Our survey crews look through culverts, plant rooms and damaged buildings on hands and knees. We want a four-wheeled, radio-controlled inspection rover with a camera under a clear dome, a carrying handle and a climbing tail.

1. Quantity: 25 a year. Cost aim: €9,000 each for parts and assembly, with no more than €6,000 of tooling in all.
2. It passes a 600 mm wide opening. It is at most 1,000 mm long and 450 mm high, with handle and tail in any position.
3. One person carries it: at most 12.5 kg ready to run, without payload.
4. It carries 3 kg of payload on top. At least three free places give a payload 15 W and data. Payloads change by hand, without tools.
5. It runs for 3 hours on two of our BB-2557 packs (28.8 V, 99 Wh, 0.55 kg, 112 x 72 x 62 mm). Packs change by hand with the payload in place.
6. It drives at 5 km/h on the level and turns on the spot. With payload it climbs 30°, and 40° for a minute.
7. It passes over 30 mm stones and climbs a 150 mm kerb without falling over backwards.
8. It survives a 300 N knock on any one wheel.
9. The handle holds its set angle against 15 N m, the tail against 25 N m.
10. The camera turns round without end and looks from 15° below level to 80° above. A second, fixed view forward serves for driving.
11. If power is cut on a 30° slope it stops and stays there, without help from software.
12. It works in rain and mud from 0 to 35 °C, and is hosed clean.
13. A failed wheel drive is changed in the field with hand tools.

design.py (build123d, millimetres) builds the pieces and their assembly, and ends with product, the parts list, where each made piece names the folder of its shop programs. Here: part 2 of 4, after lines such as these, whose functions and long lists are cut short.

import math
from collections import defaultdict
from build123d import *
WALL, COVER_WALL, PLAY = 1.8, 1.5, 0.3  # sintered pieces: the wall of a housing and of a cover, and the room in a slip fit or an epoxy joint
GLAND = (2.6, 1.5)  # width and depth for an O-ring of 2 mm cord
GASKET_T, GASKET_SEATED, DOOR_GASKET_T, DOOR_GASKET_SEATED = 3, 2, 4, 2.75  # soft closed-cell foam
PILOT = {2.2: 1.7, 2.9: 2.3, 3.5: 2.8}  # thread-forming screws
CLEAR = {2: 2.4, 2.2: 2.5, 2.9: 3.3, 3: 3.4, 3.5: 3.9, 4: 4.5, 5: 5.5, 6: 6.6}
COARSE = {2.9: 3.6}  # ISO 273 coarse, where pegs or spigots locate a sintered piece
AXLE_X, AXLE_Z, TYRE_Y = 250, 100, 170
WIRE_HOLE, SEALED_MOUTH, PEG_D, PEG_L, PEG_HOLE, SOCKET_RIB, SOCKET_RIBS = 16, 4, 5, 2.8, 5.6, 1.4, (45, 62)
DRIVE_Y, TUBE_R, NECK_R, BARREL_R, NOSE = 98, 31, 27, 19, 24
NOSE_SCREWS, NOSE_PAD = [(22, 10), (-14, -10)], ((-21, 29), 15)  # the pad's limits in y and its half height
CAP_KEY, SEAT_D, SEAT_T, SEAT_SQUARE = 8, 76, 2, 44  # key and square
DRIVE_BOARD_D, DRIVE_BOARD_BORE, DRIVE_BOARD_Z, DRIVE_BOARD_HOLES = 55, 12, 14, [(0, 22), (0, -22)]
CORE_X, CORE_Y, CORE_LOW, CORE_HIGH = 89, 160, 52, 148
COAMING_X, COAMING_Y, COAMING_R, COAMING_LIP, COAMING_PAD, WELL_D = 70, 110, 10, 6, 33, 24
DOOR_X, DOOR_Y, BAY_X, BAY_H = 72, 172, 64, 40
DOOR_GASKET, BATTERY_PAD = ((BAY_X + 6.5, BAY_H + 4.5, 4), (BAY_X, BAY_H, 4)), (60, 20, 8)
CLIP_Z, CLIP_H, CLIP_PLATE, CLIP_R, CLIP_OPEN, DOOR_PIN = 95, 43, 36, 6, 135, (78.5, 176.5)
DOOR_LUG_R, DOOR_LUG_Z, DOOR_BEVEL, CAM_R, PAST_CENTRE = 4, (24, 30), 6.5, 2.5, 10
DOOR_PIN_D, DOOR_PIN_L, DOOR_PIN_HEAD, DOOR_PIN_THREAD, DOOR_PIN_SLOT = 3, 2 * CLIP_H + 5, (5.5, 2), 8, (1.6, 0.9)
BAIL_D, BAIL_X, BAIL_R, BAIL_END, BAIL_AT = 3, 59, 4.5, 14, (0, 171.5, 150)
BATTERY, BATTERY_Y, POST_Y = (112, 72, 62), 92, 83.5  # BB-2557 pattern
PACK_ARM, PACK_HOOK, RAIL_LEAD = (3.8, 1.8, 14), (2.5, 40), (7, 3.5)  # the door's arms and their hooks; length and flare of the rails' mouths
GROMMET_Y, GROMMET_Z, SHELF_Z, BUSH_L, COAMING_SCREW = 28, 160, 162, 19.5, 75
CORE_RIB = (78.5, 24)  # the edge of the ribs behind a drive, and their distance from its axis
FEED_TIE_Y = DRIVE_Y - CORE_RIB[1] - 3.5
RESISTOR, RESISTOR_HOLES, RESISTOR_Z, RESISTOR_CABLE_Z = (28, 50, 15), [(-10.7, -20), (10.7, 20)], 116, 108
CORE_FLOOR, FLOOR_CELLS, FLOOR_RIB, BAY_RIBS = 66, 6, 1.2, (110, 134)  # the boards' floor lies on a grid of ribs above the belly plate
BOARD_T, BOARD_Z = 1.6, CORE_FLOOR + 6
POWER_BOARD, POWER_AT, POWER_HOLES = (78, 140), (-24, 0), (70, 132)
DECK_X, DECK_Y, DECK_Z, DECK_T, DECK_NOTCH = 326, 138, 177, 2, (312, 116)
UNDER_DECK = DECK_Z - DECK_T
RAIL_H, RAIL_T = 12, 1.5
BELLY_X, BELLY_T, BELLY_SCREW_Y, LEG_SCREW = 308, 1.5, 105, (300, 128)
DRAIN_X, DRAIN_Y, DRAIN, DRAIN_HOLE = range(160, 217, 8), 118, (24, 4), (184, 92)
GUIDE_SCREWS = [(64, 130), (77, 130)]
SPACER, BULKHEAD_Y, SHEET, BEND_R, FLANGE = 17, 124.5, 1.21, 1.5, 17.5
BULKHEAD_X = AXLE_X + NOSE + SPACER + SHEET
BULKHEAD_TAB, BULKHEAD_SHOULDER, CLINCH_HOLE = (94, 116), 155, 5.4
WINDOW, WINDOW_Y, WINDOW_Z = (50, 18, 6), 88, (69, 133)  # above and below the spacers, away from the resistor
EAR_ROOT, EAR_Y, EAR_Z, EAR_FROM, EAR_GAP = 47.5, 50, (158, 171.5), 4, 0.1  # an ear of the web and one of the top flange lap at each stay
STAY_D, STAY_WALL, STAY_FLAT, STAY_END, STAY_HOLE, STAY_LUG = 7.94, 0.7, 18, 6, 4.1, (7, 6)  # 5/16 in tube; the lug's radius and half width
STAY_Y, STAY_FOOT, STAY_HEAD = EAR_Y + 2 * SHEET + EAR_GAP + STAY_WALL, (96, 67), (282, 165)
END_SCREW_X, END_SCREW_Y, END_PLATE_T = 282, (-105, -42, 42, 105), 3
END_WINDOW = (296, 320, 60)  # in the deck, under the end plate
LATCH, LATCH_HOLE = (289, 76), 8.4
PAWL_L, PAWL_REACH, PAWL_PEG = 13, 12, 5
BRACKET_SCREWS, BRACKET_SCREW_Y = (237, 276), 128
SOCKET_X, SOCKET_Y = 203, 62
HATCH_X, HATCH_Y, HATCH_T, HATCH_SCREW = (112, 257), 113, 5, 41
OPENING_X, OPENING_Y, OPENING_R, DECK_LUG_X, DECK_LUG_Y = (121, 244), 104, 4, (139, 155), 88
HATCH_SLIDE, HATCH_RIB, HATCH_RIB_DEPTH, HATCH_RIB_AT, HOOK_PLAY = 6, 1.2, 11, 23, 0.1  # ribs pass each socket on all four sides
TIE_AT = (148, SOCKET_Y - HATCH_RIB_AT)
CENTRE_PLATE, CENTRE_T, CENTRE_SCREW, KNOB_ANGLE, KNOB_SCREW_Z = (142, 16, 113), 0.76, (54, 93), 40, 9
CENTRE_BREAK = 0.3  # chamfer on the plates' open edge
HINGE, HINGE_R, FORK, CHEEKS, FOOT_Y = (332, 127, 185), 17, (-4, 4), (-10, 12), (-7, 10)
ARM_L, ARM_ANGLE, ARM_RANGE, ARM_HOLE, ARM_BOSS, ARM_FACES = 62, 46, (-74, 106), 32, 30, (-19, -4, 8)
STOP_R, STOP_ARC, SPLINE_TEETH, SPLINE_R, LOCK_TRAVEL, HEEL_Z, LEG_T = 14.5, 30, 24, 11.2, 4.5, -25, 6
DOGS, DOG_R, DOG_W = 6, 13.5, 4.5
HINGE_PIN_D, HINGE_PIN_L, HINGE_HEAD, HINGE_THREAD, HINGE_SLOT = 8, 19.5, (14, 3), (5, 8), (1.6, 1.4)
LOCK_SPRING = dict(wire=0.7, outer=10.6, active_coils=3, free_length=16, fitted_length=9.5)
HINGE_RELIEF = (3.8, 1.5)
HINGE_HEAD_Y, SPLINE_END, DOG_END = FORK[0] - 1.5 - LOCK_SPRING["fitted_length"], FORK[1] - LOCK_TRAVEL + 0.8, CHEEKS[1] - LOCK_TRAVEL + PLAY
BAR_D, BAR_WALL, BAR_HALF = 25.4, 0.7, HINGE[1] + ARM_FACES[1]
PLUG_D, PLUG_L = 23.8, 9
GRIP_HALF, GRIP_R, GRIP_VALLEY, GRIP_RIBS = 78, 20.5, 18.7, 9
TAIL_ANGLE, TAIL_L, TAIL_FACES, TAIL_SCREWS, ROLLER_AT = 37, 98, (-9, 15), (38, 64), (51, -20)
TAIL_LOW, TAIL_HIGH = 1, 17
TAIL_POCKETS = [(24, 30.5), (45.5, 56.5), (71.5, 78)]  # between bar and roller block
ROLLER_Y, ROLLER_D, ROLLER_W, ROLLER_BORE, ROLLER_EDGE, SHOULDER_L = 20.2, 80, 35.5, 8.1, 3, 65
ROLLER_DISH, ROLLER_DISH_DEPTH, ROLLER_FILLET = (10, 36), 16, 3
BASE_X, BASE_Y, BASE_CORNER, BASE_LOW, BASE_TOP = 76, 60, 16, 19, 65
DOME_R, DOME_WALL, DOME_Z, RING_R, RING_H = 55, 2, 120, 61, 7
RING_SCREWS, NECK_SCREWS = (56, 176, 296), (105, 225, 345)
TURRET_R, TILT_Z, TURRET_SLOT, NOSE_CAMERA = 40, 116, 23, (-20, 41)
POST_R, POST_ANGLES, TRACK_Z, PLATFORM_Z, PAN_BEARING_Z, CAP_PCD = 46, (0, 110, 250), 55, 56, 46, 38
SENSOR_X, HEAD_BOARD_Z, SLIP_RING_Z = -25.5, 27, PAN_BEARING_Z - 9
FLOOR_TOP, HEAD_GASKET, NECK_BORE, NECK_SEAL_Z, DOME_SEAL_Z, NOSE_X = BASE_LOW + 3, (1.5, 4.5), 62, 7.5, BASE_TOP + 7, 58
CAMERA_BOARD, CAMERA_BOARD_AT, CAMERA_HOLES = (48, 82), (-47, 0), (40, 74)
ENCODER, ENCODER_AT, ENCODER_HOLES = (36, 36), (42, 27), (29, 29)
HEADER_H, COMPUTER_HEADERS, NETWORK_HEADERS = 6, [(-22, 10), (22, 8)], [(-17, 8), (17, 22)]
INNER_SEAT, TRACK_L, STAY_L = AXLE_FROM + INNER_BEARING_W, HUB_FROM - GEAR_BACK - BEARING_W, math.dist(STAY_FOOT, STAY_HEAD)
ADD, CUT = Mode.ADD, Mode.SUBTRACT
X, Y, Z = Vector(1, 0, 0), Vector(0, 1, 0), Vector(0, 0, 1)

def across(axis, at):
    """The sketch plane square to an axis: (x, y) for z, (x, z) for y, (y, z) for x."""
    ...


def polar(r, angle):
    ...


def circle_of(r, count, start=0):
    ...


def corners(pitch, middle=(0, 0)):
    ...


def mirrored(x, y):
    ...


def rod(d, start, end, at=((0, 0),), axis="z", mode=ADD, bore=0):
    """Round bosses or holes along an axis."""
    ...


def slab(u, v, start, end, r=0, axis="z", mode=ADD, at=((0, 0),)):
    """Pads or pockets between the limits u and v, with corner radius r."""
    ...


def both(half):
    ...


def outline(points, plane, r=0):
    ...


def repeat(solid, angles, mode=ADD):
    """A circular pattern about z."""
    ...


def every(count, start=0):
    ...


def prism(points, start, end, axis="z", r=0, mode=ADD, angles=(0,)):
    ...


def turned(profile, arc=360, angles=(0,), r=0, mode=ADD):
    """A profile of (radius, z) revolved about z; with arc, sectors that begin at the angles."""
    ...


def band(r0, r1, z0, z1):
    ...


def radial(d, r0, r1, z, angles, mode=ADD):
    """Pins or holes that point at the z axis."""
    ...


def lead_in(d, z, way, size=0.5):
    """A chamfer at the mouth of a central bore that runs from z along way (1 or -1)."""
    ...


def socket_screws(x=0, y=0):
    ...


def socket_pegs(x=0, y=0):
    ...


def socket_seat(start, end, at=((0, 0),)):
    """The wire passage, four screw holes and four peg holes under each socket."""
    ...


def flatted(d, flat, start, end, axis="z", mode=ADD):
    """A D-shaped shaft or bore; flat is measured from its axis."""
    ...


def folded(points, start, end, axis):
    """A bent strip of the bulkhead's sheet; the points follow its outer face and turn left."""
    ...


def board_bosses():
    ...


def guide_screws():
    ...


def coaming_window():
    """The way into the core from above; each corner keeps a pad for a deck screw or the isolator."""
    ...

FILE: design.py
def make_core_housing():
    """One sealed box across the rover: a battery bay behind each door, boards between them, and a coaming up to the deck."""
    x, top = CORE_X - SEAT_T, UNDER_DECK - GASKET_SEATED
    side, under, over = BATTERY[0] / 2 + 0.4, AXLE_Z - BATTERY[2] / 2, AXLE_Z + BATTERY[2] / 2 + 0.5
    drives = [(y, AXLE_Z) for y in both(DRIVE_Y)]
    ribs = [(0, y + v) for y in both(DRIVE_Y) for v in both(CORE_RIB[1])]
    cell = [(2 * (half - WALL) + FLOOR_RIB) / FLOOR_CELLS for half in (x, POST_Y)]
    with BuildPart() as mouth:  # flares the rails' ends
        for y, flare in ((CORE_Y - 3 - RAIL_LEAD[0], 0), (CORE_Y - 3, RAIL_LEAD[1])):
            add(outline(band(*both(side + flare), under - flare, over + flare), across("y", y)))
        loft()
    with BuildPart() as core:
        slab(both(x), (CORE_LOW, CORE_HIGH), *both(CORE_Y - 1), 7, "y")
        slab(both(COAMING_X), both(COAMING_Y), CORE_HIGH - 1, top, COAMING_R)
        for way in (1, -1):
            slab(both(CORE_X), (CORE_LOW - 1, CORE_HIGH + 1), way * (CORE_Y - 6), way * CORE_Y, 6, "y")
        rod(13, CORE_HIGH - 1, CORE_HIGH + 1.2, mirrored(73, CORE_Y - 13), bore=6)  # corner bosses
        for way in (1, -1):
            rod(5, way * CORE_Y, way * (CORE_Y + 0.8), [(u, CORE_LOW + 5) for u in both(CORE_X - 5)], "y", bore=2)
        slab(both(x - WALL), (CORE_LOW + WALL, CORE_HIGH - COVER_WALL), *both(CORE_Y - 3), 7 - WALL, "y", CUT)
        slab(both(COAMING_X - 2), both(COAMING_Y - 2), CORE_HIGH - 3, top - 3, COAMING_R - 2, mode=CUT)
        prism(coaming_window(), top - 4, top, r=4, mode=CUT)
        slab(both(BAY_X), (AXLE_Z - BAY_H, AXLE_Z + BAY_H), *both(CORE_Y), 4, "y", CUT)
        for way in (1, -1):  # battery rails and stops, plug posts, and ribs behind the drives
            prism([(way * u, v) for u, v in ((side, CORE_LOW + 1), (side + 2, CORE_LOW + 1), (side + 2, under + 6), (side, under + 6), (side, under),
                                             (side - 8, under), (side - 8, under - 2), (side, under - 4))], BATTERY_Y, CORE_Y - 3, "y", angles=every(2))
            prism([(way * u, v) for u, v in ((side, CORE_HIGH - 1), (side + 2, CORE_HIGH - 1), (side + 2, over - 6), (side, over - 6), (side, over),
                                             (side - 8, over), (side - 8, over + 2), (side, over + 4))], COAMING_Y + 2, CORE_Y - 3, "y", angles=every(2))
            prism([(POST_Y - 12, CORE_LOW + 1), (POST_Y - 1, CORE_LOW + 1), (POST_Y - 1, AXLE_Z + 10), (POST_Y - 6, AXLE_Z + 10)], way * 16, way * 18, "x",
                  angles=every(2))
            prism([(way * u, v) for u, v in ((side - 6, CORE_LOW + 1), (x - 5, CORE_LOW + 1), (x - 1, CORE_LOW + 5), (x - 1, under - 6), (side, under + 10),
                                             (side - 6, under + 10))], BATTERY_Y - 2, BATTERY_Y, "y", angles=every(2))
            slab((way * CORE_RIB[0], way * (x - 1)), both(1), CORE_LOW + 4, CORE_HIGH - 4, at=ribs)
            bridge = [(0, 4), (0, -4), (7.5, -4), (7.5, -2.2), (2.5, -2.2), (2.5, 4)]  # for a cable tie
            prism([(way * (CORE_RIB[0] + u), FEED_TIE_Y + v) for u, v in bridge], AXLE_Z - 2, AXLE_Z + 2, angles=every(2))
            for z, way_up in ((under, -1), (over, 1)):
                prism([(way * (side + u), z + way_up * v) for u, v in ((0, 0), (0, -6), (4.5, -6), (4.5, 4.5), (-8, 4.5), (-8, 0))],
                      CORE_Y - 3 - RAIL_LEAD[0], CORE_Y - 3, "y", angles=every(2))
        repeat(mouth.part, every(2), CUT)
        prism(band(-18, 18, POST_Y - 3, POST_Y), CORE_LOW + 1, AXLE_Z + 12, angles=every(2))
        for way in (1, -1):
            rod(7, way * (POST_Y - 8), way * POST_Y, [(u, AXLE_Z) for u in both(13.5)], "y")
        rod(14.4, *both(POST_Y), [(0, AXLE_Z)], "y", CUT)
        rod(PILOT[2.9], *both(POST_Y), [(u, AXLE_Z) for u in both(13.5)], "y", CUT)
        (u, v), r = DOOR_PIN, DOOR_LUG_R
        for low, high in ([CLIP_Z + way * z for z in DOOR_LUG_Z] for way in (1, -1)):  # lugs for the clips
            rod(2 * r, low, high, mirrored(u, v))
            for way in (1, -1):
                prism([(way * a, b) for a, b in ((u - r, CORE_Y - 1), (CORE_X - 1, CORE_Y - 1), (u + r, v - 8), (u + r, v), (u - r, v))], low, high, angles=every(2))
        rod(DOOR_PIN_D + 0.2, CORE_LOW, CORE_HIGH, mirrored(u, v), mode=CUT)
        rod(WELL_D - 0.4, SHELF_Z, UNDER_DECK, [CENTRE_SCREW])  # the deck is clamped on the isolator's well and on five bosses
        rod(13, SHELF_Z, UNDER_DECK, mirrored(*CENTRE_SCREW)[:3])
        rod(7, UNDER_DECK - 10, UNDER_DECK, mirrored(*CENTRE_SCREW)[:3], mode=CUT)
        prism([(COAMING_X - 1, SHELF_Z - 8), (COAMING_SCREW + 4.5, SHELF_Z + 1), (COAMING_SCREW + 4.5, UNDER_DECK), (COAMING_SCREW - 4.5, UNDER_DECK),
               (COAMING_SCREW - 4.5, top), (COAMING_X - 1, top)], *both(4.5), "y", angles=every(2))
        rod(5, UNDER_DECK - 9, UNDER_DECK, circle_of(COAMING_SCREW, 2), mode=CUT)
        rod(10 + PLAY, SHELF_Z, SHELF_Z + 4, [CENTRE_SCREW], mode=CUT)
        rod(WELL_D - 4.4, SHELF_Z + 4, UNDER_DECK, [CENTRE_SCREW], mode=CUT)
        slab(both(x - 1), (CORE_LOW + 1, CORE_FLOOR + COVER_WALL), *both(POST_Y), 6, "y")  # raised floor on its grid, and ribs under the packs
        slab(both(x - 1), (CORE_FLOOR - 6, CORE_FLOOR + COVER_WALL), *both(POST_Y), axis="y")
        with BuildSketch(Plane.XY.offset(CORE_FLOOR)):
            with GridLocations(*cell, FLOOR_CELLS, FLOOR_CELLS):
                Rectangle(cell[0] - FLOOR_RIB, cell[1] - FLOOR_RIB)
        extrude(amount=CORE_LOW - CORE_FLOOR, mode=CUT)
        slab(both(side + 1), both(FLOOR_RIB / 2), CORE_LOW + 1, CORE_FLOOR - 2, at=[(0, y) for rib in BAY_RIBS for y in both(rib)])
        (u, z), (r, half) = STAY_FOOT, STAY_LUG
        for y in both(STAY_Y):  # forks for the stays, in line with the floor
            rod(2 * r, y - half, y + half, [(u, z), (-u, z)], "y")
            prism([(x - 1, z - r - 3), (u, z - r), (u + 2, z + r - 0.5), (x - 1, z + 2 * r)], y - half, y + half, "y", angles=every(2))
            prism([(x - 1, y - half), (x - 1, y + half), (x - 16, math.copysign(2 * cell[1], y))], CORE_LOW + 4, CORE_FLOOR, angles=every(2))
        slab(both(u - x), both(STAY_WALL + PLAY / 2), z - 2 * r, z + 2 * r, mode=CUT, at=mirrored(u, STAY_Y))
        rod(STAY_HOLE, *both(STAY_Y + half), [(u, z), (-u, z)], "y", CUT)
        rod(7, BOARD_Z - 7 - WALL, BOARD_Z, board_bosses())
        rod(PILOT[2.9], BOARD_Z - 7, BOARD_Z, board_bosses(), mode=CUT)
        rod(8, CORE_LOW + 1, CORE_LOW + 11, guide_screws())
        rod(PILOT[3.5], CORE_LOW, CORE_LOW + 9.5, guide_screws(), mode=CUT)
        for way in (1, -1):
            slab(both(SEAT_SQUARE / 2 + 0.1), both(SEAT_SQUARE / 2 + 0.1), way * (x - WALL - 3), way * x, 3, "x", CUT, drives)
            rod(14, way * (x - 2), way * x, [(0, RESISTOR_CABLE_Z)], "x")
        rod(9, *both(x), [(0, RESISTOR_CABLE_Z)], "x", CUT)
        rod(9, *both(COAMING_X), [(y, GROMMET_Z) for y in both(GROMMET_Y)], "x", CUT)
    return core.part


def make_frame(outer, inner, thickness):
    """Each edge is (half length, half width, corner radius)."""
    with BuildPart() as frame:
        slab(both(outer[0]), both(outer[1]), 0, thickness, outer[2])
        slab(both(inner[0]), both(inner[1]), 0, thickness, inner[2], mode=CUT)
    return frame.part


def make_deck_gasket():
    with BuildPart() as gasket:
        slab(both(COAMING_X), both(COAMING_Y), 0, GASKET_T, COAMING_R)
        prism(coaming_window(), 0, GASKET_T, r=4, mode=CUT)
        rod(WELL_D, 0, GASKET_T, mirrored(*CENTRE_SCREW), mode=CUT)
    return gasket.part


def make_door_gasket():
    return make_frame(*DOOR_GASKET, DOOR_GASKET_T)


def make_battery_pad():
    with BuildPart() as pad:
        slab(both(BATTERY_PAD[0] / 2), both(BATTERY_PAD[1] / 2), 0, BATTERY_PAD[2], 5)
    return pad.part


def make_door():
    """It carries its battery: the pack clicks in between two arms, and comes out with the door."""
    seat, flank, hook = CORE_Y + DOOR_GASKET_SEATED, BATTERY[0] / 2 + 0.4, BATTERY_Y
    with BuildPart() as door:
        slab(both(DOOR_X), (CORE_LOW + 2, CORE_HIGH - 2), CORE_Y + 1, DOOR_Y, 4, "y")
        chamfer(door.faces().sort_by(Axis.Y)[-1].edges(), 1.2)
        slab(both(DOOR_X - 1.2), (CORE_LOW + 3.2, CORE_HIGH - 3.2), CORE_Y, seat, 3, "y", CUT)  # gasket recess and spigot
        slab(both(BAY_X - PLAY), both(BAY_H - PLAY), CORE_Y - 2.5, seat, 4, "y", at=[(0, AXLE_Z)])
        chamfer(door.faces().sort_by(Axis.Y)[0].edges(), 0.5)
        slab(both(BAY_X - 2), both(BAY_H - 2), CORE_Y - 3, DOOR_Y - WALL, 2.5, "y", CUT, [(0, AXLE_Z)])
        slab(both(BAY_X), (CORE_LOW + 4, CORE_HIGH - 4), seat + WALL, DOOR_Y - WALL, 2.5, "y", CUT)
        for way in (1, -1):  # bevels for the clips' cams, and arms and ribs round the pack
            prism([(way * (DOOR_X - DOOR_BEVEL), DOOR_Y), (way * DOOR_X, DOOR_Y), (way * DOOR_X, DOOR_Y - DOOR_BEVEL)], CORE_LOW, CLIP_Z + CLIP_H + 1, mode=CUT)
            arm = [(0, DOOR_Y - 1), (0, hook - 1), (PACK_ARM[1], hook - 1), (PACK_ARM[0], DOOR_Y - 1)]
            barb = [(PACK_ARM[1], hook), (-PACK_HOOK[0], hook), (-PACK_HOOK[0], hook - 1), (1, hook - 4), (PACK_ARM[1], hook - 4)]
            for section, width in ((arm, PACK_ARM[2]), (barb, PACK_HOOK[1])):
                prism([(way * (flank + u), v) for u, v in section], *[AXLE_Z + z for z in both(width / 2)])
            rib = [(DOOR_Y - 1, 0.5), (CORE_Y + 1, 0.5), (CORE_Y - 2, 2.5), (CORE_Y - 2, 8), (DOOR_Y - 1, 8)]
            for x in both(36):
                prism([(y, AXLE_Z + way * (BATTERY[2] / 2 + z)) for y, z in rib], x - 0.7, x + 0.7, "x")
        eye = (BAIL_D + PLAY) / 2  # the bail snaps in past a thin tongue, and pulls on the solid side
        for x in both(BAIL_X - 8):
            prism([(BAIL_AT[1] + y, BAIL_AT[2] + z) for y, z in ((-2.8, 3), (4.3, 3), (4.3, -4), (0, -9), (-1, -9), (-1, -5), (-2.8, -5))], x - 4, x + 4, "x")
        notch = [(eye, 3), (-eye, 3), (-0.8, 1.8), (-0.8, 1.4), (-eye, 1.4), (-eye, -4), (-0.8, -4), (-0.8, -BAIL_D / 2), (eye, -BAIL_D / 2)]
        prism([(BAIL_AT[1] + y, BAIL_AT[2] + z) for y, z in notch], *both(DOOR_X), "x", mode=CUT)
    return door.part


def make_door_clip():
    """An over-centre lever on the core, about its pin. Its two cams ride up the door's bevel, draw the door in by 3 mm, and stop past centre."""
    reach = ((sum(DOOR_PIN) - DOOR_X - DOOR_Y + DOOR_BEVEL) / math.sqrt(2) - CAM_R) / math.cos(math.radians(PAST_CENTRE))
    cam, face, back = 225 + PAST_CENTRE, DOOR_Y - DOOR_PIN[1], DOOR_LUG_R
    plate = [(-55.5, 5), (-35.5, 7), (-31.5, 9), (-22.5, 9), (-22, 8.3), (-21.5, 9), (-16.5, 9), (-14.5, 7.5), (0, CLIP_R), (0, 2.5), (-16, 4.8), (-31, 5.6),
             (-35, 4.4), (-55.5, 3)]
    with BuildPart() as clip:
        rod(2 * CLIP_R, *both(CLIP_H))
        prism(plate, *both(CLIP_PLATE))
        for way in (1, -1):
            ends = way * (DOOR_LUG_Z[1] + 3), way * CLIP_H
            prism([(-42, face), (-2, face), (0, CLIP_R), (-8, CLIP_R), (-16, face + 3.5), (-42, face + 3.5)], *ends)  # lies on the door when shut
            prism([(0, -5), (reach, -CAM_R), (reach, CAM_R), (0, 5)], *ends, angles=[cam])
            rod(2 * CAM_R, *ends, [polar(reach, cam)])
            slot = way * (DOOR_LUG_Z[0] - 0.25), way * (DOOR_LUG_Z[1] + 0.25)  # its back meets the lug when open
            prism(band(-12, back, *both(12)), *slot, mode=CUT, angles=[CLIP_OPEN])
            rod(2 * (back + PLAY), *slot, mode=CUT)
        rod(DOOR_PIN_D + 0.2, *both(CLIP_H), mode=CUT)
        slab((-CLIP_R - 1, 3.5), (-CLIP_R, 2), *both(DOOR_LUG_Z[0] - 5), mode=CUT)  # cored out from behind
        for way in (1, -1):
            lead_in(DOOR_PIN_D + 0.2, way * CLIP_H, -way, 0.3)
    return clip.part


def make_door_pin():
    with BuildPart() as pin:
        rod(DOOR_PIN_D, -DOOR_PIN_L, 0)
        rod(DOOR_PIN_HEAD[0], 0, DOOR_PIN_HEAD[1])
        slab(both(DOOR_PIN_HEAD[0]), both(DOOR_PIN_SLOT[0] / 2), DOOR_PIN_HEAD[1] - DOOR_PIN_SLOT[1], DOOR_PIN_HEAD[1], mode=CUT)
    return pin.part


def make_bail():
    with BuildPart() as bail:
        with BuildLine():
            Line((BAIL_X - BAIL_END, 0), (BAIL_X, 0))
            ThreePointArc((BAIL_X, 0), (BAIL_X + BAIL_R, -BAIL_R), (BAIL_X, -2 * BAIL_R))
            Line((BAIL_X, -2 * BAIL_R), (-BAIL_X, -2 * BAIL_R))
            ThreePointArc((-BAIL_X, -2 * BAIL_R), (-BAIL_X - BAIL_R, -BAIL_R), (-BAIL_X, 0))
            Line((-BAIL_X, 0), (BAIL_END - BAIL_X, 0))
        with BuildSketch(Plane.YZ.offset(BAIL_X - BAIL_END)):
            Circle(BAIL_D / 2)
        sweep()
    return bail.part


def make_battery():
    with BuildPart() as pack:
        slab(both(BATTERY[0] / 2), both(BATTERY[2] / 2), 0, BATTERY[1], 3, "y")
        rod(16.2, 0, 8.5, axis="y", mode=CUT)
    return pack.part


def make_battery_plug():
    with BuildPart() as plug:
        slab(both(17.5), both(10), 0, 2.5, 3, "y")
        rod(19, 0, 8, axis="y")
        rod(16, 0, 16, axis="y")
        rod(14, -7, 0, axis="y")  # its leads leave upward
    return plug.part


def make_isolator():
    with BuildPart() as switch:
        slab(both(9.5), both(9.5), -22, 0, 2)
        rod(10, 0, BUSH_L)
        rod(6.1, -5, BUSH_L, mode=CUT)
    return switch.part


def make_isolator_shaft():
    with BuildPart() as shaft:
        rod(6, -4.9, BUSH_L + 0.5)
        flatted(6, 1.5, BUSH_L + 0.5, BUSH_L + 10.5)
    return shaft.part


def make_switch_knob():
    with BuildPart() as knob:
        turned([(0, 0), (10.3, 0), (10.3, 3.8), (5, 5.5), (4.5, 14.5), (0, 14.5)])
        rod(2.6, 0, 5, circle_of(10.6, 12, 15), mode=CUT)  # toothed skirt
        slab(both(9.5), both(3.5), 3.5, 21, 1.2)
        rod(16, 0, 3, mode=CUT)  # over the isolator's nut
        flatted(6 + PLAY, 1.5 + PLAY / 2, 0, 13.5, mode=CUT)
        lead_in(6 + PLAY, 3, 1, 0.4)
        radial(CLEAR[3], 0, 9.5, KNOB_SCREW_Z, [0], CUT)  # set screw and its insert
        radial(4, 3.5, 9.5, KNOB_SCREW_Z, [0], CUT)
    return knob.part


def make_board(size, holes):
    with BuildPart() as board:
        slab(both(size[0] / 2), both(size[1] / 2), 0, BOARD_T)
        rod(3.2, 0, BOARD_T, corners(holes), mode=CUT)
    return board.part


def make_power_board():
    return make_board(POWER_BOARD, POWER_HOLES)


def make_camera_board():
    return make_board(CAMERA_BOARD, CAMERA_HOLES)


def make_drive_board():
    with BuildPart() as board:
        rod(DRIVE_BOARD_D, 0, BOARD_T, bore=DRIVE_BOARD_BORE)
        rod(3.2, 0, BOARD_T, DRIVE_BOARD_HOLES, mode=CUT)
    return board.part


def make_module(size, holes, headers, coax=()):
    """A bought board: a finned shield in the middle, and upright headers given as (y, length)."""
    with BuildPart() as module:
        add(make_board(size, holes))
        slab(both(size[0] / 2 - 8), both(size[1] / 2 - 11), BOARD_T, 8)
        slab(both(0.8), both(size[1] / 2), 4.5, 8, at=[(x, 0) for x in range(-8, 9, 4)], mode=CUT)
        for y, length in headers:
            slab(both(length / 2), (y - 2.4, y + 2.4), BOARD_T, HEADER_H)
        if coax:
            rod(2, BOARD_T, BOARD_T + 1.2, [coax])  # U.FL socket
    return module.part


# ---------------------------------------------------------------- deck and chassis
def deck_outline():
    quarter = [(DECK_X, DECK_NOTCH[1]), DECK_NOTCH, (DECK_NOTCH[0], DECK_Y)]
    half = [(x, -y) for x, y in quarter[::-1]] + quarter
    return half + [(-x, -y) for x, y in half]


def end_screws(across_deck):
    return [(x, y) for x in both(END_SCREW_X) for y in across_deck]


def deck_windows():
    """A hatch's opening, with a lug on each side for its inner hooks, and the window under an end plate; the other end's are the same, turned."""
    (x0, x1), (u0, u1), (w0, w1, half) = OPENING_X, DECK_LUG_X, END_WINDOW
    side = [(x1, OPENING_Y), (u1, OPENING_Y), (u1, DECK_LUG_Y), (u0, DECK_LUG_Y), (u0, OPENING_Y), (x0, OPENING_Y)]
    return [side + [(x, -y) for x, y in side[::-1]], band(w0, w1, *both(half))]


def deck_holes():
    """Diameter and places."""
    centres = [(0, y) for y in both(SOCKET_Y)]
    return {COARSE[2.9]: [p for c in centres for p in socket_screws(*c)], PEG_HOLE: [p for c in centres for p in socket_pegs(*c)],
            CLEAR[3]: [(x, 0) for x in both(HATCH_SCREW)],
            CLEAR[4]: [(x, 0) for x in both(COAMING_SCREW)] + [p for x in BRACKET_SCREWS for p in mirrored(x, BRACKET_SCREW_Y)] + end_screws(END_SCREW_Y),
            CLEAR[6]: mirrored(*CENTRE_SCREW)[:3], 10 + PLAY: [CENTRE_SCREW], LATCH_HOLE: mirrored(*LATCH), WIRE_HOLE: centres}


def make_deck():
    with BuildPart() as deck:
        prism(deck_outline(), 0, DECK_T, r=3)
        for window in deck_windows():
            prism(window, 0, DECK_T, r=OPENING_R, mode=CUT, angles=every(2))
        for d, places in deck_holes().items():
            rod(d, 0, DECK_T, places, mode=CUT)
    return deck.part


def make_deck_rail():
    # The deck's turned-down edge is a bonded strip
    with BuildPart() as rail:
        slab(both(DECK_NOTCH[0] - 3), both(RAIL_H / 2), 0, RAIL_T, 1)
    return rail.part


def belly_holes():
    return {CLEAR[3.5]: guide_screws() + mirrored(*LEG_SCREW), CLEAR[4]: end_screws(both(BELLY_SCREW_Y)) + mirrored(*DRAIN_HOLE),
            CLEAR[6]: mirrored(LEG_SCREW[0], LATCH[1])}


def belly_drains():
    return [p for x in DRAIN_X for p in mirrored(x, DRAIN_Y)]


def make_belly_plate():
    """The skid plate, unbroken under the core."""
    with BuildPart() as belly:
        with BuildSketch():
            RectangleRounded(2 * BELLY_X, 2 * DECK_Y, 6)
            with Locations(*belly_drains()):
                SlotOverall(*DRAIN, rotation=90, mode=CUT)
        extrude(amount=BELLY_T)
        for d, places in belly_holes().items():
            rod(d, 0, BELLY_T, places, mode=CUT)
    return belly.part


def make_belt_guide(hand):
    """A shoe over the belt's lower run, which takes the push of an obstacle."""
    with BuildPart() as guide:
        prism([(hand * x, y) for x, y in ((58, 124), (108, 124), (108, 146), (102, 168), (72, 168), (58, 140))], -3.5, 0, r=3)
        slab((hand * 74, hand * 100), (164, 168), -9, -1, 1.5)
        rod(CLEAR[3.5], -4, 0, [(hand * x, y) for x, y in GUIDE_SCREWS], mode=CUT)
    return guide.part


def bulkhead_holes():
    return [(side * (DRIVE_Y + y), AXLE_Z - side * z) for side in (1, -1) for y, z in NOSE_SCREWS]


def bulkhead_windows():
    return [(y, z) for y in both(WINDOW_Y) for z in WINDOW_Z]


def resistor_holes():
    return [(y, RESISTOR_Z - x) for x, y in RESISTOR_HOLES]


def make_brake_resistor():
    """Potted with a thermistor in a finned aluminium case; its cable leaves toward -y."""
    width, length, height = RESISTOR
    with BuildPart() as resistor:
        slab(both(7), both(length / 2), 0, height)
        slab(both(0.6), both(length / 2), height - 2, height, at=[(x, 0) for x in range(-4, 5, 4)], mode=CUT)
        slab(both(width / 4), both(5), 0, 2, at=[(math.copysign(width / 4, x), y) for x, y in RESISTOR_HOLES])
        rod(3.2, 0, 2, RESISTOR_HOLES, mode=CUT)
    return resistor.part


def make_drive_spacer():
    """A short box whose jaws take the drive's nose, and with it the wheel's load and twist. With it pulled out, the drive slides off its socket and comes out sideways."""
    # Its back is dressed on fitting, to take up the scatter of core, sockets and drive
    y0, y1, half = NOSE_PAD[0][0], BULKHEAD_Y - DRIVE_Y, NOSE_PAD[1]
    with BuildPart() as spacer:
        slab((y0, y1), both(half + 1.5), 0, SPACER, axis="x")
        slab((y0 + 1.5, y1 - 1.5), both(half), 0, SPACER, 1.5, "x", CUT)
        for way in (1, -1):
            prism([(x, way * (half + z)) for x, z in ((-4, 0.1), (-4, 2.5), (0, 4.5), (7, 1.2), (7, 0.1))], y0, y1, "y")
        chamfer(spacer.edges().filter_by(Axis.X).filter_by_position(Axis.X, -3, 3).filter_by_position(Axis.Z, *both(half + 0.2)).group_by(Axis.Y)[0], 0.6)
        rod(8, 0, SPACER, NOSE_SCREWS, "x")
        slab(both(1), both(2), 0, SPACER, axis="x", at=[(y, math.copysign(half - 1, z)) for y, z in NOSE_SCREWS])
        rod(4 + PLAY, 0, SPACER, NOSE_SCREWS, "x", CUT)
    return spacer.part


def make_bulkhead():
    """The cross member: a channel, open toward the core, whose web takes two drives and cools a brake resistor, and whose flanges take deck and belly."""
    root, lap, bolt = EAR_ROOT, EAR_Y + SHEET, [(BULKHEAD_X - STAY_HEAD[0], STAY_HEAD[1])]
    with BuildPart() as ears:  # the web's takes a stay's pull downward, the flange's its pull along the deck
        folded([(FLANGE, lap), (0, lap), (0, root)], *EAR_Z, "z")
        rod(CLINCH_HOLE, root, lap, bolt, "y", CUT)
        folded([(STAY_Y - STAY_WALL, EAR_Z[0]), (STAY_Y - STAY_WALL, UNDER_DECK), (root, UNDER_DECK)], EAR_FROM, FLANGE, "x")
        rod(STAY_HOLE, root, STAY_Y, bolt, "y", CUT)
        mirror(about=Plane.XZ)
    with BuildPart() as bulkhead:
        slab((0, 2 * FLANGE), (CORE_LOW, UNDER_DECK), *both(BULKHEAD_Y), BEND_R + SHEET, "y")
        slab((SHEET, 3 * FLANGE), (CORE_LOW + SHEET, UNDER_DECK - SHEET), *both(BULKHEAD_Y), BEND_R, "y", CUT)
        slab((FLANGE, 3 * FLANGE), (0, DECK_Z), *both(BULKHEAD_Y), axis="y", mode=CUT)
        for way in (1, -1):
            for notch in ((root, BULKHEAD_TAB[0]), (BULKHEAD_TAB[1], BULKHEAD_Y)):
                slab([way * y for y in notch], (BULKHEAD_SHOULDER, DECK_Z), 0, FLANGE, axis="x", mode=CUT)
        add(ears.part)
        slab(both(WINDOW[0] / 2), both(WINDOW[1] / 2), 0, SHEET, WINDOW[2], "x", CUT, bulkhead_windows())
        rod(CLEAR[4], 0, SHEET, bulkhead_holes(), "x", CUT)
        rod(CLEAR[3], 0, SHEET, resistor_holes(), "x", CUT)
        rod(CLINCH_HOLE, EAR_Z[1], DECK_Z, [(BULKHEAD_X - END_SCREW_X, y) for y in END_SCREW_Y], mode=CUT)
        rod(CLINCH_HOLE, CORE_LOW, CORE_LOW + SHEET, [(BULKHEAD_X - END_SCREW_X, y) for y in both(BELLY_SCREW_Y)], mode=CUT)
    return bulkhead.part


def make_stay():
    """The diagonal of the frame that core, deck, bulkhead and belly make: it carries a wheel's load past the drive's coupling."""
    # A tube with flattened ends, along x about its middle
    end, width = STAY_L / 2 + STAY_END, math.pi * (STAY_D - STAY_WALL) / 2 + STAY_WALL
    flat, taper = end - STAY_FLAT, end - STAY_FLAT - 1.2 * STAY_D
    with BuildPart() as stay:
        rod(STAY_D, 0, taper, axis="x", bore=STAY_D - 2 * STAY_WALL)
        for inset, mode in ((0, ADD), (STAY_WALL, CUT)):
            with BuildSketch(across("x", taper)):
                SlotCenterToCenter(0.02, STAY_D - 2 * inset, rotation=90)
            with BuildSketch(across("x", flat)):
                SlotCenterToCenter(width - 2 * STAY_WALL, max(2 * (STAY_WALL - inset), 0.02), rotation=90)
            loft(ruled=True, mode=mode)
        with BuildSketch(across("x", flat)):
            SlotOverall(width, 2 * STAY_WALL, rotation=90)
        extrude(amount=STAY_FLAT)
        rod(STAY_HOLE, *both(STAY_WALL), [(STAY_L / 2, 0)], "y", CUT)
        mirror(about=Plane.YZ)
    return stay.part

def make_end_cap():
    """The bumper between belly and deck, over the drives' screws. With both latches turned it pulls off along x."""
    half, back, heel, top = DECK_Y - RAIL_T - PLAY, BULKHEAD_X + 1, HINGE[2] + HEEL_Z - 0.5, UNDER_DECK - PLAY
    shelf, hook = UNDER_DECK - PAWL_L - 0.6, PAWL_REACH - PAWL_PEG / 2 - 0.1
    with BuildPart() as catch:  # about the latch's axis
        turned(band(hook - 2.4, hook, shelf - 3, shelf + 5), 60, [-30])
        prism([(hook - 1.5, shelf), (39.5, shelf), (39.5, shelf - 7), (hook - 1.5, shelf - 3)], *both(2.5), "y")
    with BuildPart() as cap:
        prism([(back, CORE_LOW), (314, CORE_LOW), (327, 105), (330, top), (back, top)], *both(half), "y")
        fillet(cap.edges().filter_by(Axis.Y).filter_by_position(Axis.Z, 100, 110), 120)
        prism([(back, CORE_LOW + 1.2), (312.9, CORE_LOW + 1.2), (322.3, 92), (324.9, 105), (326.1, 118), (328.4, top - 2), (back, top - 2)],
              *both(half - 1.5), "y", mode=CUT)
        slab((back - 10, 321), both(half - 1.5), top - 3, top, mode=CUT)
        for way in (1, -1):
            prism([(back, DECK_Z), (back, heel), (323, heel), (325, 146), (HINGE[0], 146), (HINGE[0], DECK_Z)], way * (DECK_NOTCH[1] - 0.5), way * DECK_Y, "y", mode=CUT)
            slab((back, LEG_SCREW[0] + 5.5), (way * (LEG_SCREW[1] - 5.3), way * (half - 1.5)), CORE_LOW, CORE_LOW + 2, mode=CUT)  # round the brackets' legs
            add(Pos(LATCH[0], way * LATCH[1]) * catch.part)
            with Locations((LEG_SCREW[0], way * LATCH[1], CORE_LOW)):  # pips click into the belly plate
                Cone(1.8, 3, 0.6, align=(Align.CENTER, Align.CENTER, Align.MAX))
    return cap.part


def make_end_plate():
    latches = [(LATCH[0], y) for y in both(LATCH[1])]
    with BuildPart() as plate:
        slab((268, DECK_X), both(DECK_NOTCH[1] - 2), 0, END_PLATE_T, 6)
        chamfer(plate.faces().sort_by(Axis.Z)[-1].edges(), 0.8)
        slab((22, 32), both(13), 0.9, END_PLATE_T, 2, at=latches, mode=CUT)  # finger recesses
        slab((289, DECK_X - 3), both(60), 0, 1.6, 4, mode=CUT)  # cored out
        slab((271, 287), both(35), 0, 1.6, 4, mode=CUT)
        slab((289, DECK_X - 3), both(9.5), 0, 1.6, 4, mode=CUT, at=[(0, y) for y in both(101.5)])
        rod(LATCH_HOLE, 0, END_PLATE_T, latches, mode=CUT)
        rod(CLEAR[4], 0, END_PLATE_T, [(END_SCREW_X, y) for y in END_SCREW_Y], mode=CUT)
    return plate.part


def make_latch_lever():
    with BuildPart() as lever:
        prism([(-22, -5), (0, -8.5), (24, -7), (24, 7), (0, 8.5), (-22, 5)], 0, 7.5, r=4)
        fillet(lever.faces().sort_by(Axis.Z)[-1].edges(), 3)
        rod(14.2, 0, 1.4, bore=8, mode=CUT)  # O-ring 8 x 2.5 brakes it
        rod(8, -5.6, 0)
        slab(both(2.85), both(2.85), -8.6, 0, 1)
        rod(CLEAR[3.5], -9, 8, mode=CUT)
        rod(8.5, 5, 8, mode=CUT)
    return lever.part


def make_latch_pawl():
    # Turns with the lever, under the deck; its peg swings in before the end cap's catch
    with BuildPart() as pawl:
        rod(13, -PAWL_L, 0)
        slab((0, PAWL_REACH), both(PAWL_PEG / 2), 5 - PAWL_L, -3)
        rod(PAWL_PEG, -PAWL_L, -3, [(PAWL_REACH, 0)])
        slab(both(3), both(3), -3.2, 0, 1, mode=CUT)
        rod(PILOT[3.5], -PAWL_L, 0, mode=CUT)
    return pawl.part


def make_hatch():
    """It drops in and slides outward, so that four hooks go under the deck; one screw in the tongue keeps it there."""
    (x0, x1), sockets = HATCH_X, [(SOCKET_X, y) for y in both(SOCKET_Y)]
    inner, outer = DECK_LUG_X[0] - PLAY, OPENING_X[1] - PLAY
    lengthwise = [(0, y + v) for y in both(SOCKET_Y) for v in both(HATCH_RIB_AT)]
    crosswise = {inner - 2: OPENING_Y - OPENING_R, outer - 2: DECK_LUG_Y, **{SOCKET_X + u: OPENING_Y - PLAY for u in both(HATCH_RIB_AT)}}  # with their half lengths
    with BuildPart() as hatch:
        with BuildSketch() as plan:
            with Locations(((x0 + x1) / 2, 0)):
                RectangleRounded(x1 - x0, 2 * HATCH_Y, 16)
            with Locations(((x0 + HATCH_SCREW) / 2, 0)):
                RectangleRounded(x0 - HATCH_SCREW + 22, 28, 10)
            fillet([v for v in plan.vertices() if abs(v.X - x0) < 0.1 and abs(v.Y) < 20], 3)
        extrude(amount=HATCH_T)
        fillet(hatch.faces().sort_by(Axis.Z)[-1].edges(), 1.2)
        with BuildSketch():  # cored out between ribs
            with Locations(((x0 + x1) / 2, 0)):
                RectangleRounded(x1 - x0 - 5, 2 * HATCH_Y - 5, 13.5)
            with Locations(((x0 + HATCH_SCREW) / 2 + 3, 0)):
                RectangleRounded(x0 - HATCH_SCREW - 8, 23, 4)
            with Locations(*sockets):
                Circle(HATCH_RIB_AT + 1, mode=CUT)
            with Locations(*lengthwise):
                Rectangle(2 * x1, HATCH_RIB, mode=CUT)
            with Locations(*[(x, 0) for x in crosswise]):
                Rectangle(HATCH_RIB, 2 * HATCH_Y, mode=CUT)
        extrude(amount=HATCH_T - COVER_WALL, mode=CUT)
        slab((OPENING_X[0] + HATCH_SLIDE + PLAY, outer), both(HATCH_RIB / 2), -HATCH_RIB_DEPTH, 0, at=lengthwise)  # the ribs go on down into the opening
        for x, half in crosswise.items():
            slab(both(HATCH_RIB / 2), both(half), -HATCH_RIB_DEPTH, 0, at=[(x, 0)])
        slab(both(2), both(HATCH_RIB), 4 - HATCH_RIB_DEPTH, 6 - HATCH_RIB_DEPTH, mode=CUT, at=[(TIE_AT[0], y) for y in both(TIE_AT[1])])  # for cable ties
        hook = [(-5, HATCH_T - 1), (-5, -8), (5, -6), (5, -DECK_T - 1), (3.5, -DECK_T - HOOK_PLAY), (0, -DECK_T - HOOK_PLAY), (0, HATCH_T - 1)]
        for edge, *span in ((outer, SOCKET_Y - 8, SOCKET_Y + 8), (inner, DECK_LUG_Y, crosswise[inner - 2])):
            for way in (1, -1):
                prism([(edge + x, z) for x, z in hook], *[way * y for y in span], "y")
        socket_seat(0, HATCH_T, sockets)
        rod(14, HATCH_T, HATCH_T + 1.2, [(HATCH_SCREW, 0)], bore=8)  # rim round the screw
        rod(CLEAR[3], 0, HATCH_T, [(HATCH_SCREW, 0)], mode=CUT)
    return hatch.part


def centre_plate_outline():
    """Corners with their radii."""
    length, inner, outer = CENTRE_PLATE
    return [(-length / 2, inner, 1), (length / 2, inner, 1), (length / 2, outer, 10), (-length / 2, outer, 10)]


def centre_plate_holes(switch):
    """(x, y, diameter); the isolator's bush stands for one screw of the left plate."""
    x, y = CENTRE_SCREW
    return [(0, SOCKET_Y, WIRE_HOLE), *[(*p, COARSE[2.9]) for p in socket_screws(0, SOCKET_Y)], *[(*p, PEG_HOLE) for p in socket_pegs(0, SOCKET_Y)],
            (-x, y, CLEAR[6]), (x, y, 10 + PLAY if switch else CLEAR[6])]


def make_centre_plate(switch=False):
    with BuildPart() as plate:
        with BuildSketch() as plan:
            Polygon(*[p[:2] for p in centre_plate_outline()], align=None)
            for x, y, r in centre_plate_outline():
                fillet(plan.vertices().sort_by_distance((x, y, 0))[0], r)
        extrude(amount=CENTRE_T)
        chamfer(plate.faces().sort_by(Axis.Z)[-1].edges(), CENTRE_BREAK)
        for x, y, d in centre_plate_holes(switch):
            rod(d, 0, CENTRE_T, [(x, y)], mode=CUT)
    return plate.part


# ---------------------------------------------------------------- handles and tail
def spline(play=0):
    """The toothed outline that locks a handle arm to its cap."""
    step = 360 / SPLINE_TEETH
    return [polar(r + play, step * (k + part)) for k in range(SPLINE_TEETH) for r, part in ((SPLINE_R, -0.12), (SPLINE_R, 0.12), (SPLINE_R - 1.4, 0.5))]


def dogs(play=0, start=0):
    """The outlines of the dogs that lock a cap to its bracket."""
    return [[tuple(Vector(p).rotate(Axis.Z, a))[:2] for p in band(SPLINE_R - 2, DOG_R + play, *both((DOG_W + play) / 2))] for a in every(DOGS, start)]


def make_hinge_bracket(hand, swing=ARM_RANGE):
    """Deck and belly take the handle's moment as a couple: the bracket is bolted to the one, and its leg to the other."""
    foot, notch, sole = DECK_Z - HINGE[2], DECK_NOTCH[0] + 1.5 - HINGE[0], CORE_LOW - HINGE[2]
    x, y = LEG_SCREW[0] - HINGE[0], LEG_SCREW[1] - HINGE[1]
    near, far, (inner, outer) = y - LEG_T / 2, y + LEG_T / 2, CHEEKS
    screws = [(u - HINGE[0], BRACKET_SCREW_Y - HINGE[1]) for u in BRACKET_SCREWS]
    horn = 180 - (ARM_RANGE[1] - ARM_RANGE[0] + STOP_ARC) / 2  # from the arm's middle to the faces that meet the stop
    bridge = [swing[1] + horn + k * (360 - 2 * horn - swing[1] + swing[0]) / 8 for k in range(9)]
    with BuildPart() as bracket:
        prism([(-107, foot), (0, foot), (0, 10), (-14, 9), (-48, 2), (-102, 0.5), (-102, -3), (-107, -3)], *FOOT_Y, "y")
        prism([(-44, foot), (0, foot), (0, 10), (-14, 9), (-44, -2)], inner, outer, "y")
        rod(2 * HINGE_R, *CHEEKS, axis="y")
        prism([(notch, foot), (notch, HEEL_Z), (0, HEEL_Z), (14, foot)], inner, ARM_FACES[1] - 0.5, "y")  # heel and leg
        slab((notch, -9), CHEEKS, HEEL_Z, foot)
        for root, tangent, swept in (((-44, -2), 112, swing[1] + 46), ((-9, HEEL_Z), -60, swing[0] - 46)):  # gussets of the locking cheek, beside and behind the arm
            for angle, face in ((tangent, ARM_FACES[2] + PLAY), (swept, FORK[1])):
                prism([root, polar(HINGE_R - 0.1, angle), (-10, -2)], face, outer, "y")
        prism([(notch, inner), (notch, 8.5), (-22, 8.5), (-43, far), (-43, near), (-22, inner)], HEEL_Z, foot - DECK_T - PLAY)
        prism([(-43, HEEL_Z), (x - 5.5, sole + 8), (x + 6, sole + 8), (-9, HEEL_Z)], near, far, "y")
        for face, way in ((near, 1), (far, -1)):
            prism([(-37, HEEL_Z - 8), (x - 2, sole + 24), (x + 3.5, sole + 24), (-17, HEEL_Z - 8)], face, face + 2 * way, "y", r=2, mode=CUT)
        rod(10, sole, sole + 15, [(x, y)])
        rod(PILOT[3.5], sole, sole + 12.5, [(x, y)], mode=CUT)
        rod(2 * HINGE_R + 1, *FORK, axis="y", mode=CUT)
        prism([polar(HINGE_R + 0.8, a) for a in bridge] + [polar(STOP_R + 0.5, a) for a in bridge[::-1]], FORK[0] - 1, FORK[1] + 1, "y")  # end stop
        rod(2 * SPLINE_R + 0.5, FORK[1], outer, axis="y", mode=CUT)
        for dog in dogs(PLAY, ARM_ANGLE):
            prism(dog, DOG_END - PLAY, outer, "y", mode=CUT)
        rod(HINGE_PIN_D + PLAY, *CHEEKS, axis="y", mode=CUT)
        rod(LOCK_SPRING["outer"] + 0.8, inner, FORK[0] - 1.5, axis="y", mode=CUT)
        slab((-43, -25), (foot + 1.5, -1), inner, inner + 4, 1, "y", CUT)  # pocket in the inner side
        prism([(-34, 4.1), (-19, 7.2), (-19, 10), (-34, 10)], *both(0.6), "y", mode=CUT)  # groove along the back
        slab((screws[0][0] + 7, screws[1][0] - 7), (FOOT_Y[0] + 3, FOOT_Y[1] - 3), foot, -2.5, 2, mode=CUT)  # cored out
        rod(CLEAR[4], foot, 5, screws, mode=CUT)
        rod(9.5, 0, 5, screws, mode=CUT)
        if hand < 0:
            mirror(about=Plane.XZ, mode=Mode.REPLACE)
    return bracket.part


def make_handle_arm():
    inner, web, outer = ARM_FACES
    free = ARM_RANGE[1] - ARM_RANGE[0] + STOP_ARC
    with BuildPart() as arm:
        prism([(0, -12), (ARM_L, -13.5), (ARM_L, 13.5), (0, 12)], web, outer, "y")
        rod(ARM_BOSS, inner, outer, [(ARM_L, 0)], "y")
        chamfer(arm.faces().sort_by(Axis.Y)[-1].edges(), 1)
        rod(2 * HINGE_R + 1, web, outer, axis="y", mode=CUT)
        with BuildSketch(across("y", FORK[0] + 0.2)):  # the tongue, cut back where the end stop runs
            Circle(HINGE_R)
            Polygon((0, 0), *[polar(30, 180 + free * k / 4) for k in range(-2, 3)], align=None, mode=CUT)
            Circle(STOP_R)
            with Locations((10, 0)):
                Rectangle(20, 23)
        extrude(amount=FORK[1] - FORK[0] - 0.4, dir=Y)
        prism(spline(PLAY), SPLINE_END, FORK[1], "y", mode=CUT)
        rod(HINGE_PIN_D + PLAY, web, outer, axis="y", mode=CUT)
        rod(CLEAR[5], web, outer, [(ARM_HOLE, 0)], "y", CUT)
        rod(2.5, outer - 0.8, outer, [(ARM_HOLE - 7, 5)], "y", CUT)  # dimple
        rod(BAR_D + PLAY, inner, web, [(ARM_L, 0)], "y", CUT)
        rod(CLEAR[6], inner, outer, [(ARM_L, 0)], "y", CUT)
        rod(20, 0, outer, [(ARM_L, 0)], "y", CUT)
    return arm.part


def make_hinge_cap():
    """Pulled outward against the spring, its teeth leave the arm and its dogs the bracket; twisted, it rests on the bracket's cheek and stays out."""
    back, face = CHEEKS[1], CHEEKS[1] + 4
    with BuildPart() as cap:
        turned([(0, back), (15, back), (16.5, back + 1.5), (16.5, face - 1), (15.5, face), (0, face)])
        for r in (6.5, 10, 13):
            turned(band(r - 0.6, r + 0.6, face - 0.4, face), mode=CUT)
        prism(spline(), SPLINE_END, FORK[1] + 0.5)
        rod(2 * SPLINE_R + 0.1, FORK[1] + 0.5, back)
        for dog in dogs():
            prism(dog, DOG_END, back)
        shoulder = HINGE_HEAD_Y + HINGE_PIN_L
        rod(HINGE_PIN_D + PLAY, SPLINE_END, shoulder, mode=CUT)
        lead_in(HINGE_PIN_D + PLAY, SPLINE_END, 1)
        rod(HINGE_THREAD[0] + 1, shoulder, shoulder + HINGE_THREAD[1] + 0.6, mode=CUT)
    return cap.part


def hinge_pin_profile():
    """From the top of the head to the tip; z = 0 is under the head."""
    (head, high), (thread, long), r = HINGE_HEAD, HINGE_THREAD, HINGE_PIN_D / 2
    return [(head / 2 - 0.8, -high), (head / 2, 0.8 - high), (head / 2, 0), (r, 0), (r, HINGE_PIN_L - 0.4), (r - 0.4, HINGE_PIN_L), (thread / 2, HINGE_PIN_L),
            (thread / 2, HINGE_PIN_L + long - 0.6), (thread / 2 - 0.6, HINGE_PIN_L + long)]


def make_hinge_pin():
    profile = hinge_pin_profile()
    with BuildPart() as pin:
        turned([(0, profile[0][1]), *profile, (0, profile[-1][1])])
        turned(band(HINGE_RELIEF[0] / 2, 3, HINGE_PIN_L, HINGE_PIN_L + HINGE_RELIEF[1]), mode=CUT)
        slab(both(HINGE_HEAD[0]), both(HINGE_SLOT[0] / 2), -HINGE_HEAD[1], HINGE_SLOT[1] - HINGE_HEAD[1], mode=CUT)
    return pin.part


def make_ring(bore, outside, length):
    with BuildPart() as ring:
        rod(outside, 0, length, bore=bore)
    return ring.part


def make_lock_spring():
    return make_ring(LOCK_SPRING["outer"] - 2 * LOCK_SPRING["wire"], LOCK_SPRING["outer"], LOCK_SPRING["fitted_length"])


def make_crossbar():
    return make_ring(BAR_D - 2 * BAR_WALL, BAR_D, 2 * BAR_HALF)


def make_bar_plug():
    with BuildPart() as plug:
        turned([(3, 0), (PLUG_D / 2, 0), (PLUG_D / 2, PLUG_L - 1), (PLUG_D / 2 - 1, PLUG_L), (3, PLUG_L)])
    return plug.part


def make_grip():
    pitch = 2 * GRIP_HALF / GRIP_RIBS
    with BuildPart() as grip:
        with BuildSketch(Plane.XZ):
            with BuildLine():
                for k in range(GRIP_RIBS):
                    z = k * pitch - GRIP_HALF
                    ThreePointArc((GRIP_VALLEY, z), (GRIP_R, z + pitch / 2), (GRIP_VALLEY, z + pitch))
                Polyline((GRIP_VALLEY, GRIP_HALF), (BAR_D / 2, GRIP_HALF), (BAR_D / 2, -GRIP_HALF), (GRIP_VALLEY, -GRIP_HALF))
            make_face()
        revolve(axis=Axis.Z)
    return grip.part


def make_ferrule():
    length, bore = HINGE[1] + ARM_FACES[0] - GRIP_HALF, (BAR_D + PLAY) / 2
    with BuildPart() as ferrule:
        turned([(BAR_D / 2 + 0.6, 0), (17.3, 0), (17.3, 2.5), (16.3, 3.5), (14.7, 4), (14, 6), (14, length), (bore, length), (bore, 0.5)])
    return ferrule.part


def make_tail_bar(hand):
    """Lengthens a rear arm: its spigot sits in the arm's counterbore, and one bolt goes through the arm's middle."""
    inner, outer = TAIL_FACES
    bolt = [polar(ARM_HOLE - ARM_L, ARM_ANGLE - TAIL_ANGLE)]
    with BuildPart() as bar:
        prism([(11, TAIL_LOW), (TAIL_L - 2, TAIL_LOW), (TAIL_L, TAIL_LOW + 3), (TAIL_L, TAIL_HIGH - 4), (TAIL_L - 4, TAIL_HIGH), (11, TAIL_HIGH)], inner, outer, "y")
        rod(ARM_BOSS + 0.4, inner, ARM_FACES[2], axis="y", mode=CUT)
        prism([(18, TAIL_HIGH), (-4, TAIL_HIGH), (-15, 8), (-36, 3), (-39, -11), (-33, -17), (-4, -15), (8, -12), (18, TAIL_LOW)], ARM_FACES[2], outer, "y")
        prism([(2, TAIL_HIGH - 1.6), (11, TAIL_HIGH - 1.6), (11, TAIL_HIGH), (9, TAIL_HIGH + 1.5), (4, TAIL_HIGH + 1.5), (2, TAIL_HIGH)], inner, outer, "y")  # ridge over the boss
        rod(20 - PLAY, 2.5, ARM_FACES[2], axis="y", bore=12)
        rod(CLEAR[5], inner, outer, bolt, "y", CUT)
        rod(10.5, outer - 3, outer, bolt, "y", CUT)
        middle = sum(TAIL_FACES) / 2
        for span in TAIL_POCKETS:
            slab(span, (inner + 2.5, outer - 2.5), TAIL_LOW, TAIL_HIGH - 3, 2, mode=CUT)
        rod(CLEAR[5], TAIL_LOW, TAIL_HIGH, [(x, middle) for x in (*TAIL_SCREWS, TAIL_L - 10)], mode=CUT)
        rod(12, TAIL_HIGH - 4, TAIL_HIGH, [(x, middle) for x in TAIL_SCREWS], mode=CUT)
        if hand < 0:
            mirror(about=Plane.XZ, mode=Mode.REPLACE)
    return bar.part


def make_roller_block():
    """Hangs under the tail bar; x = 0 and y = 0 are its middle."""
    half, drop = (TAIL_FACES[1] - TAIL_FACES[0]) / 2, ROLLER_AT[1] - TAIL_LOW
    with BuildPart() as block:
        prism([(-29, 0), (-27, -5), (-8, drop - 9), (8, drop - 9), (27, -5), (29, 0)], *both(half), "y", r=1.5)
        slab(both(7), both(half - 2.5), drop + 7, 0, 2, mode=CUT)  # cored out
        rod(8 + PLAY, *both(half), [(0, drop)], "y", CUT)
        rod(6, -9.5, 0, [(x - ROLLER_AT[0], 0) for x in TAIL_SCREWS], mode=CUT)
    return block.part


def make_roller():
    with BuildPart() as roller:
        rod(ROLLER_D, 0, ROLLER_W)
        fillet(roller.edges().filter_by(GeomType.CIRCLE), ROLLER_EDGE)
        for z in (0, ROLLER_W):
            turned(band(*ROLLER_DISH, z - ROLLER_DISH_DEPTH, z + ROLLER_DISH_DEPTH), r=ROLLER_FILLET, mode=CUT)
        rod(ROLLER_BORE, 0, ROLLER_W, mode=CUT)
    return roller.part


# ---------------------------------------------------------------- camera head
def base_outline(inset=0):
    x, y, cut = BASE_X - inset, BASE_Y - inset, BASE_CORNER - 0.6 * inset
    half = [(x, cut - y), (x, y - cut), (x - cut, y), (0, y + 2.5), (cut - x, y)]
    return half + [(-u, -v) for u, v in half]


def posts():
    return [polar(POST_R, a) for a in POST_ANGLES]


def ring_groove(bore_r, z):
    """The groove in a spigot for an O-ring that seals against a bore."""
    turned(band(bore_r - GLAND[1], bore_r, z - GLAND[0] / 2, z + GLAND[0] / 2), mode=CUT)


def make_head_gasket():
    with BuildPart() as gasket:
        prism(base_outline(HEAD_GASKET[0]), 0, GASKET_T)
        prism(base_outline(HEAD_GASKET[1]), 0, GASKET_T, mode=CUT)
    return gasket.part


def make_camera_neck():
    # The cup between the head and its socket
    low, bore = BASE_LOW - RING_H, NECK_BORE / 2
    with BuildPart() as neck:
        turned([(0, 0), (bore + 2, 0), (bore + 2, low - 2), (RING_R - 1, low - 2), (RING_R, low - 1), (RING_R, BASE_LOW), (DOME_R + 0.7, BASE_LOW),
                (DOME_R + 0.2, BASE_LOW - 0.5), (DOME_R + 0.2, low), (bore + 0.8, low), (bore, low - 2), (bore, 3), (0, 3)])
        rod(18, 0, low, circle_of(44, 12, 5), mode=CUT)  # drains, outside the seal
        socket_seat(0, 3)
        radial(CLEAR[2.2], DOME_R - 1, RING_R + 1, BASE_LOW - RING_H / 2, NECK_SCREWS, CUT)
    return neck.part


def make_camera_floor():
    # Carries the boards and the posts of the support ring
    bosses, (y, z) = corners(CAMERA_HOLES, CAMERA_BOARD_AT) + corners(ENCODER_HOLES, ENCODER_AT), NOSE_CAMERA
    with BuildPart() as floor:
        prism(base_outline(HEAD_GASKET[0]), BASE_LOW, FLOOR_TOP)
        prism(base_outline(HEAD_GASKET[1] + 1), BASE_LOW + COVER_WALL, FLOOR_TOP, mode=CUT)
        rod(2 * POST_R + 8, BASE_LOW, FLOOR_TOP, bore=2 * POST_R - 8)
        rod(NECK_BORE - 0.4, NECK_SEAL_Z - 2.5, BASE_LOW, bore=NECK_BORE - 5.4)
        ring_groove(NECK_BORE / 2, NECK_SEAL_Z)  # O-ring 59 x 2
        low = BASE_LOW - RING_H + 0.4
        turned([(DOME_R - 2, low), (DOME_R - 0.5, low), (DOME_R, low + 0.5), (DOME_R, BASE_LOW), (DOME_R - 2, BASE_LOW)])
        prism(band(46, DOME_R - 1, -3.5, 3.5), low, BASE_LOW, angles=NECK_SCREWS)
        radial(PILOT[2.2], 47, DOME_R + 1, BASE_LOW - RING_H / 2, NECK_SCREWS, CUT)
        rod(7.5, BASE_LOW + 1, TRACK_Z - 3, posts())
        rod(PILOT[2.9], TRACK_Z - 12, TRACK_Z, posts(), mode=CUT)
        rod(6.5, BASE_LOW + 1, HEAD_BOARD_Z, bosses)
        rod(PILOT[2.9], BASE_LOW + 1, HEAD_BOARD_Z, bosses, mode=CUT)
        slab((y - 12, y + 12), (BASE_LOW + 1, z + 10), NOSE_X, NOSE_X + 3, axis="x")  # bracket of the driving camera
        rod(12 + PLAY, NOSE_X, NOSE_X + 3, [NOSE_CAMERA], "x", CUT)
        rod(CLEAR[2], NOSE_X, NOSE_X + 3, [(y + u, z) for u in both(9)], "x", CUT)
        rod(NECK_BORE - 5.4, BASE_LOW, FLOOR_TOP, mode=CUT)
    return floor.part


def make_camera_base():
    upstand, ledge = DOME_R - DOME_WALL - 0.2, FLOOR_TOP + GASKET_SEATED
    with BuildPart() as base:
        prism(base_outline(), BASE_LOW, BASE_TOP)
        chamfer(base.faces().sort_by(Axis.Z)[-1].edges(), 0.6)
        slab(both(BASE_X + 0.5), (-5, 16), BASE_LOW, BASE_TOP + 0.5)  # raised band
        rod(2 * RING_R + 0.4, BASE_TOP, BASE_TOP + 1, mode=CUT)
        prism(base_outline(HEAD_GASKET[0] - PLAY), BASE_LOW, ledge, mode=CUT)  # ledge for the gasket
        prism(base_outline(HEAD_GASKET[1]), ledge, ledge + WALL, mode=CUT)
        prism(base_outline(COVER_WALL), ledge + WALL, BASE_TOP - COVER_WALL, mode=CUT)
        rod(2 * upstand, TRACK_Z, DOME_SEAL_Z + 2.3)
        rod(2 * upstand - 5, TRACK_Z + 3, DOME_Z, mode=CUT)
        rod(2 * TURRET_R + 5, TRACK_Z, BASE_TOP, mode=CUT)
        prism(band(46, upstand - 1, -3.5, 3.5), TRACK_Z + 2, BASE_TOP + RING_H, angles=RING_SCREWS)
        ring_groove(DOME_R - DOME_WALL, DOME_SEAL_Z)  # O-ring 103 x 2, above the dome's screws
        radial(PILOT[2.2], 47, DOME_R, BASE_TOP + RING_H / 2, RING_SCREWS, CUT)
        rod(CLEAR[2.9], TRACK_Z, TRACK_Z + 3, posts(), mode=CUT)
        rod(16, BASE_X - 1, BASE_X + 2, [NOSE_CAMERA], "x")
        rod(10, BASE_X - 3, BASE_X + 2, [NOSE_CAMERA], "x", CUT)
        rod(12 + PLAY, BASE_X, BASE_X + 2, [NOSE_CAMERA], "x", CUT)
    return base.part
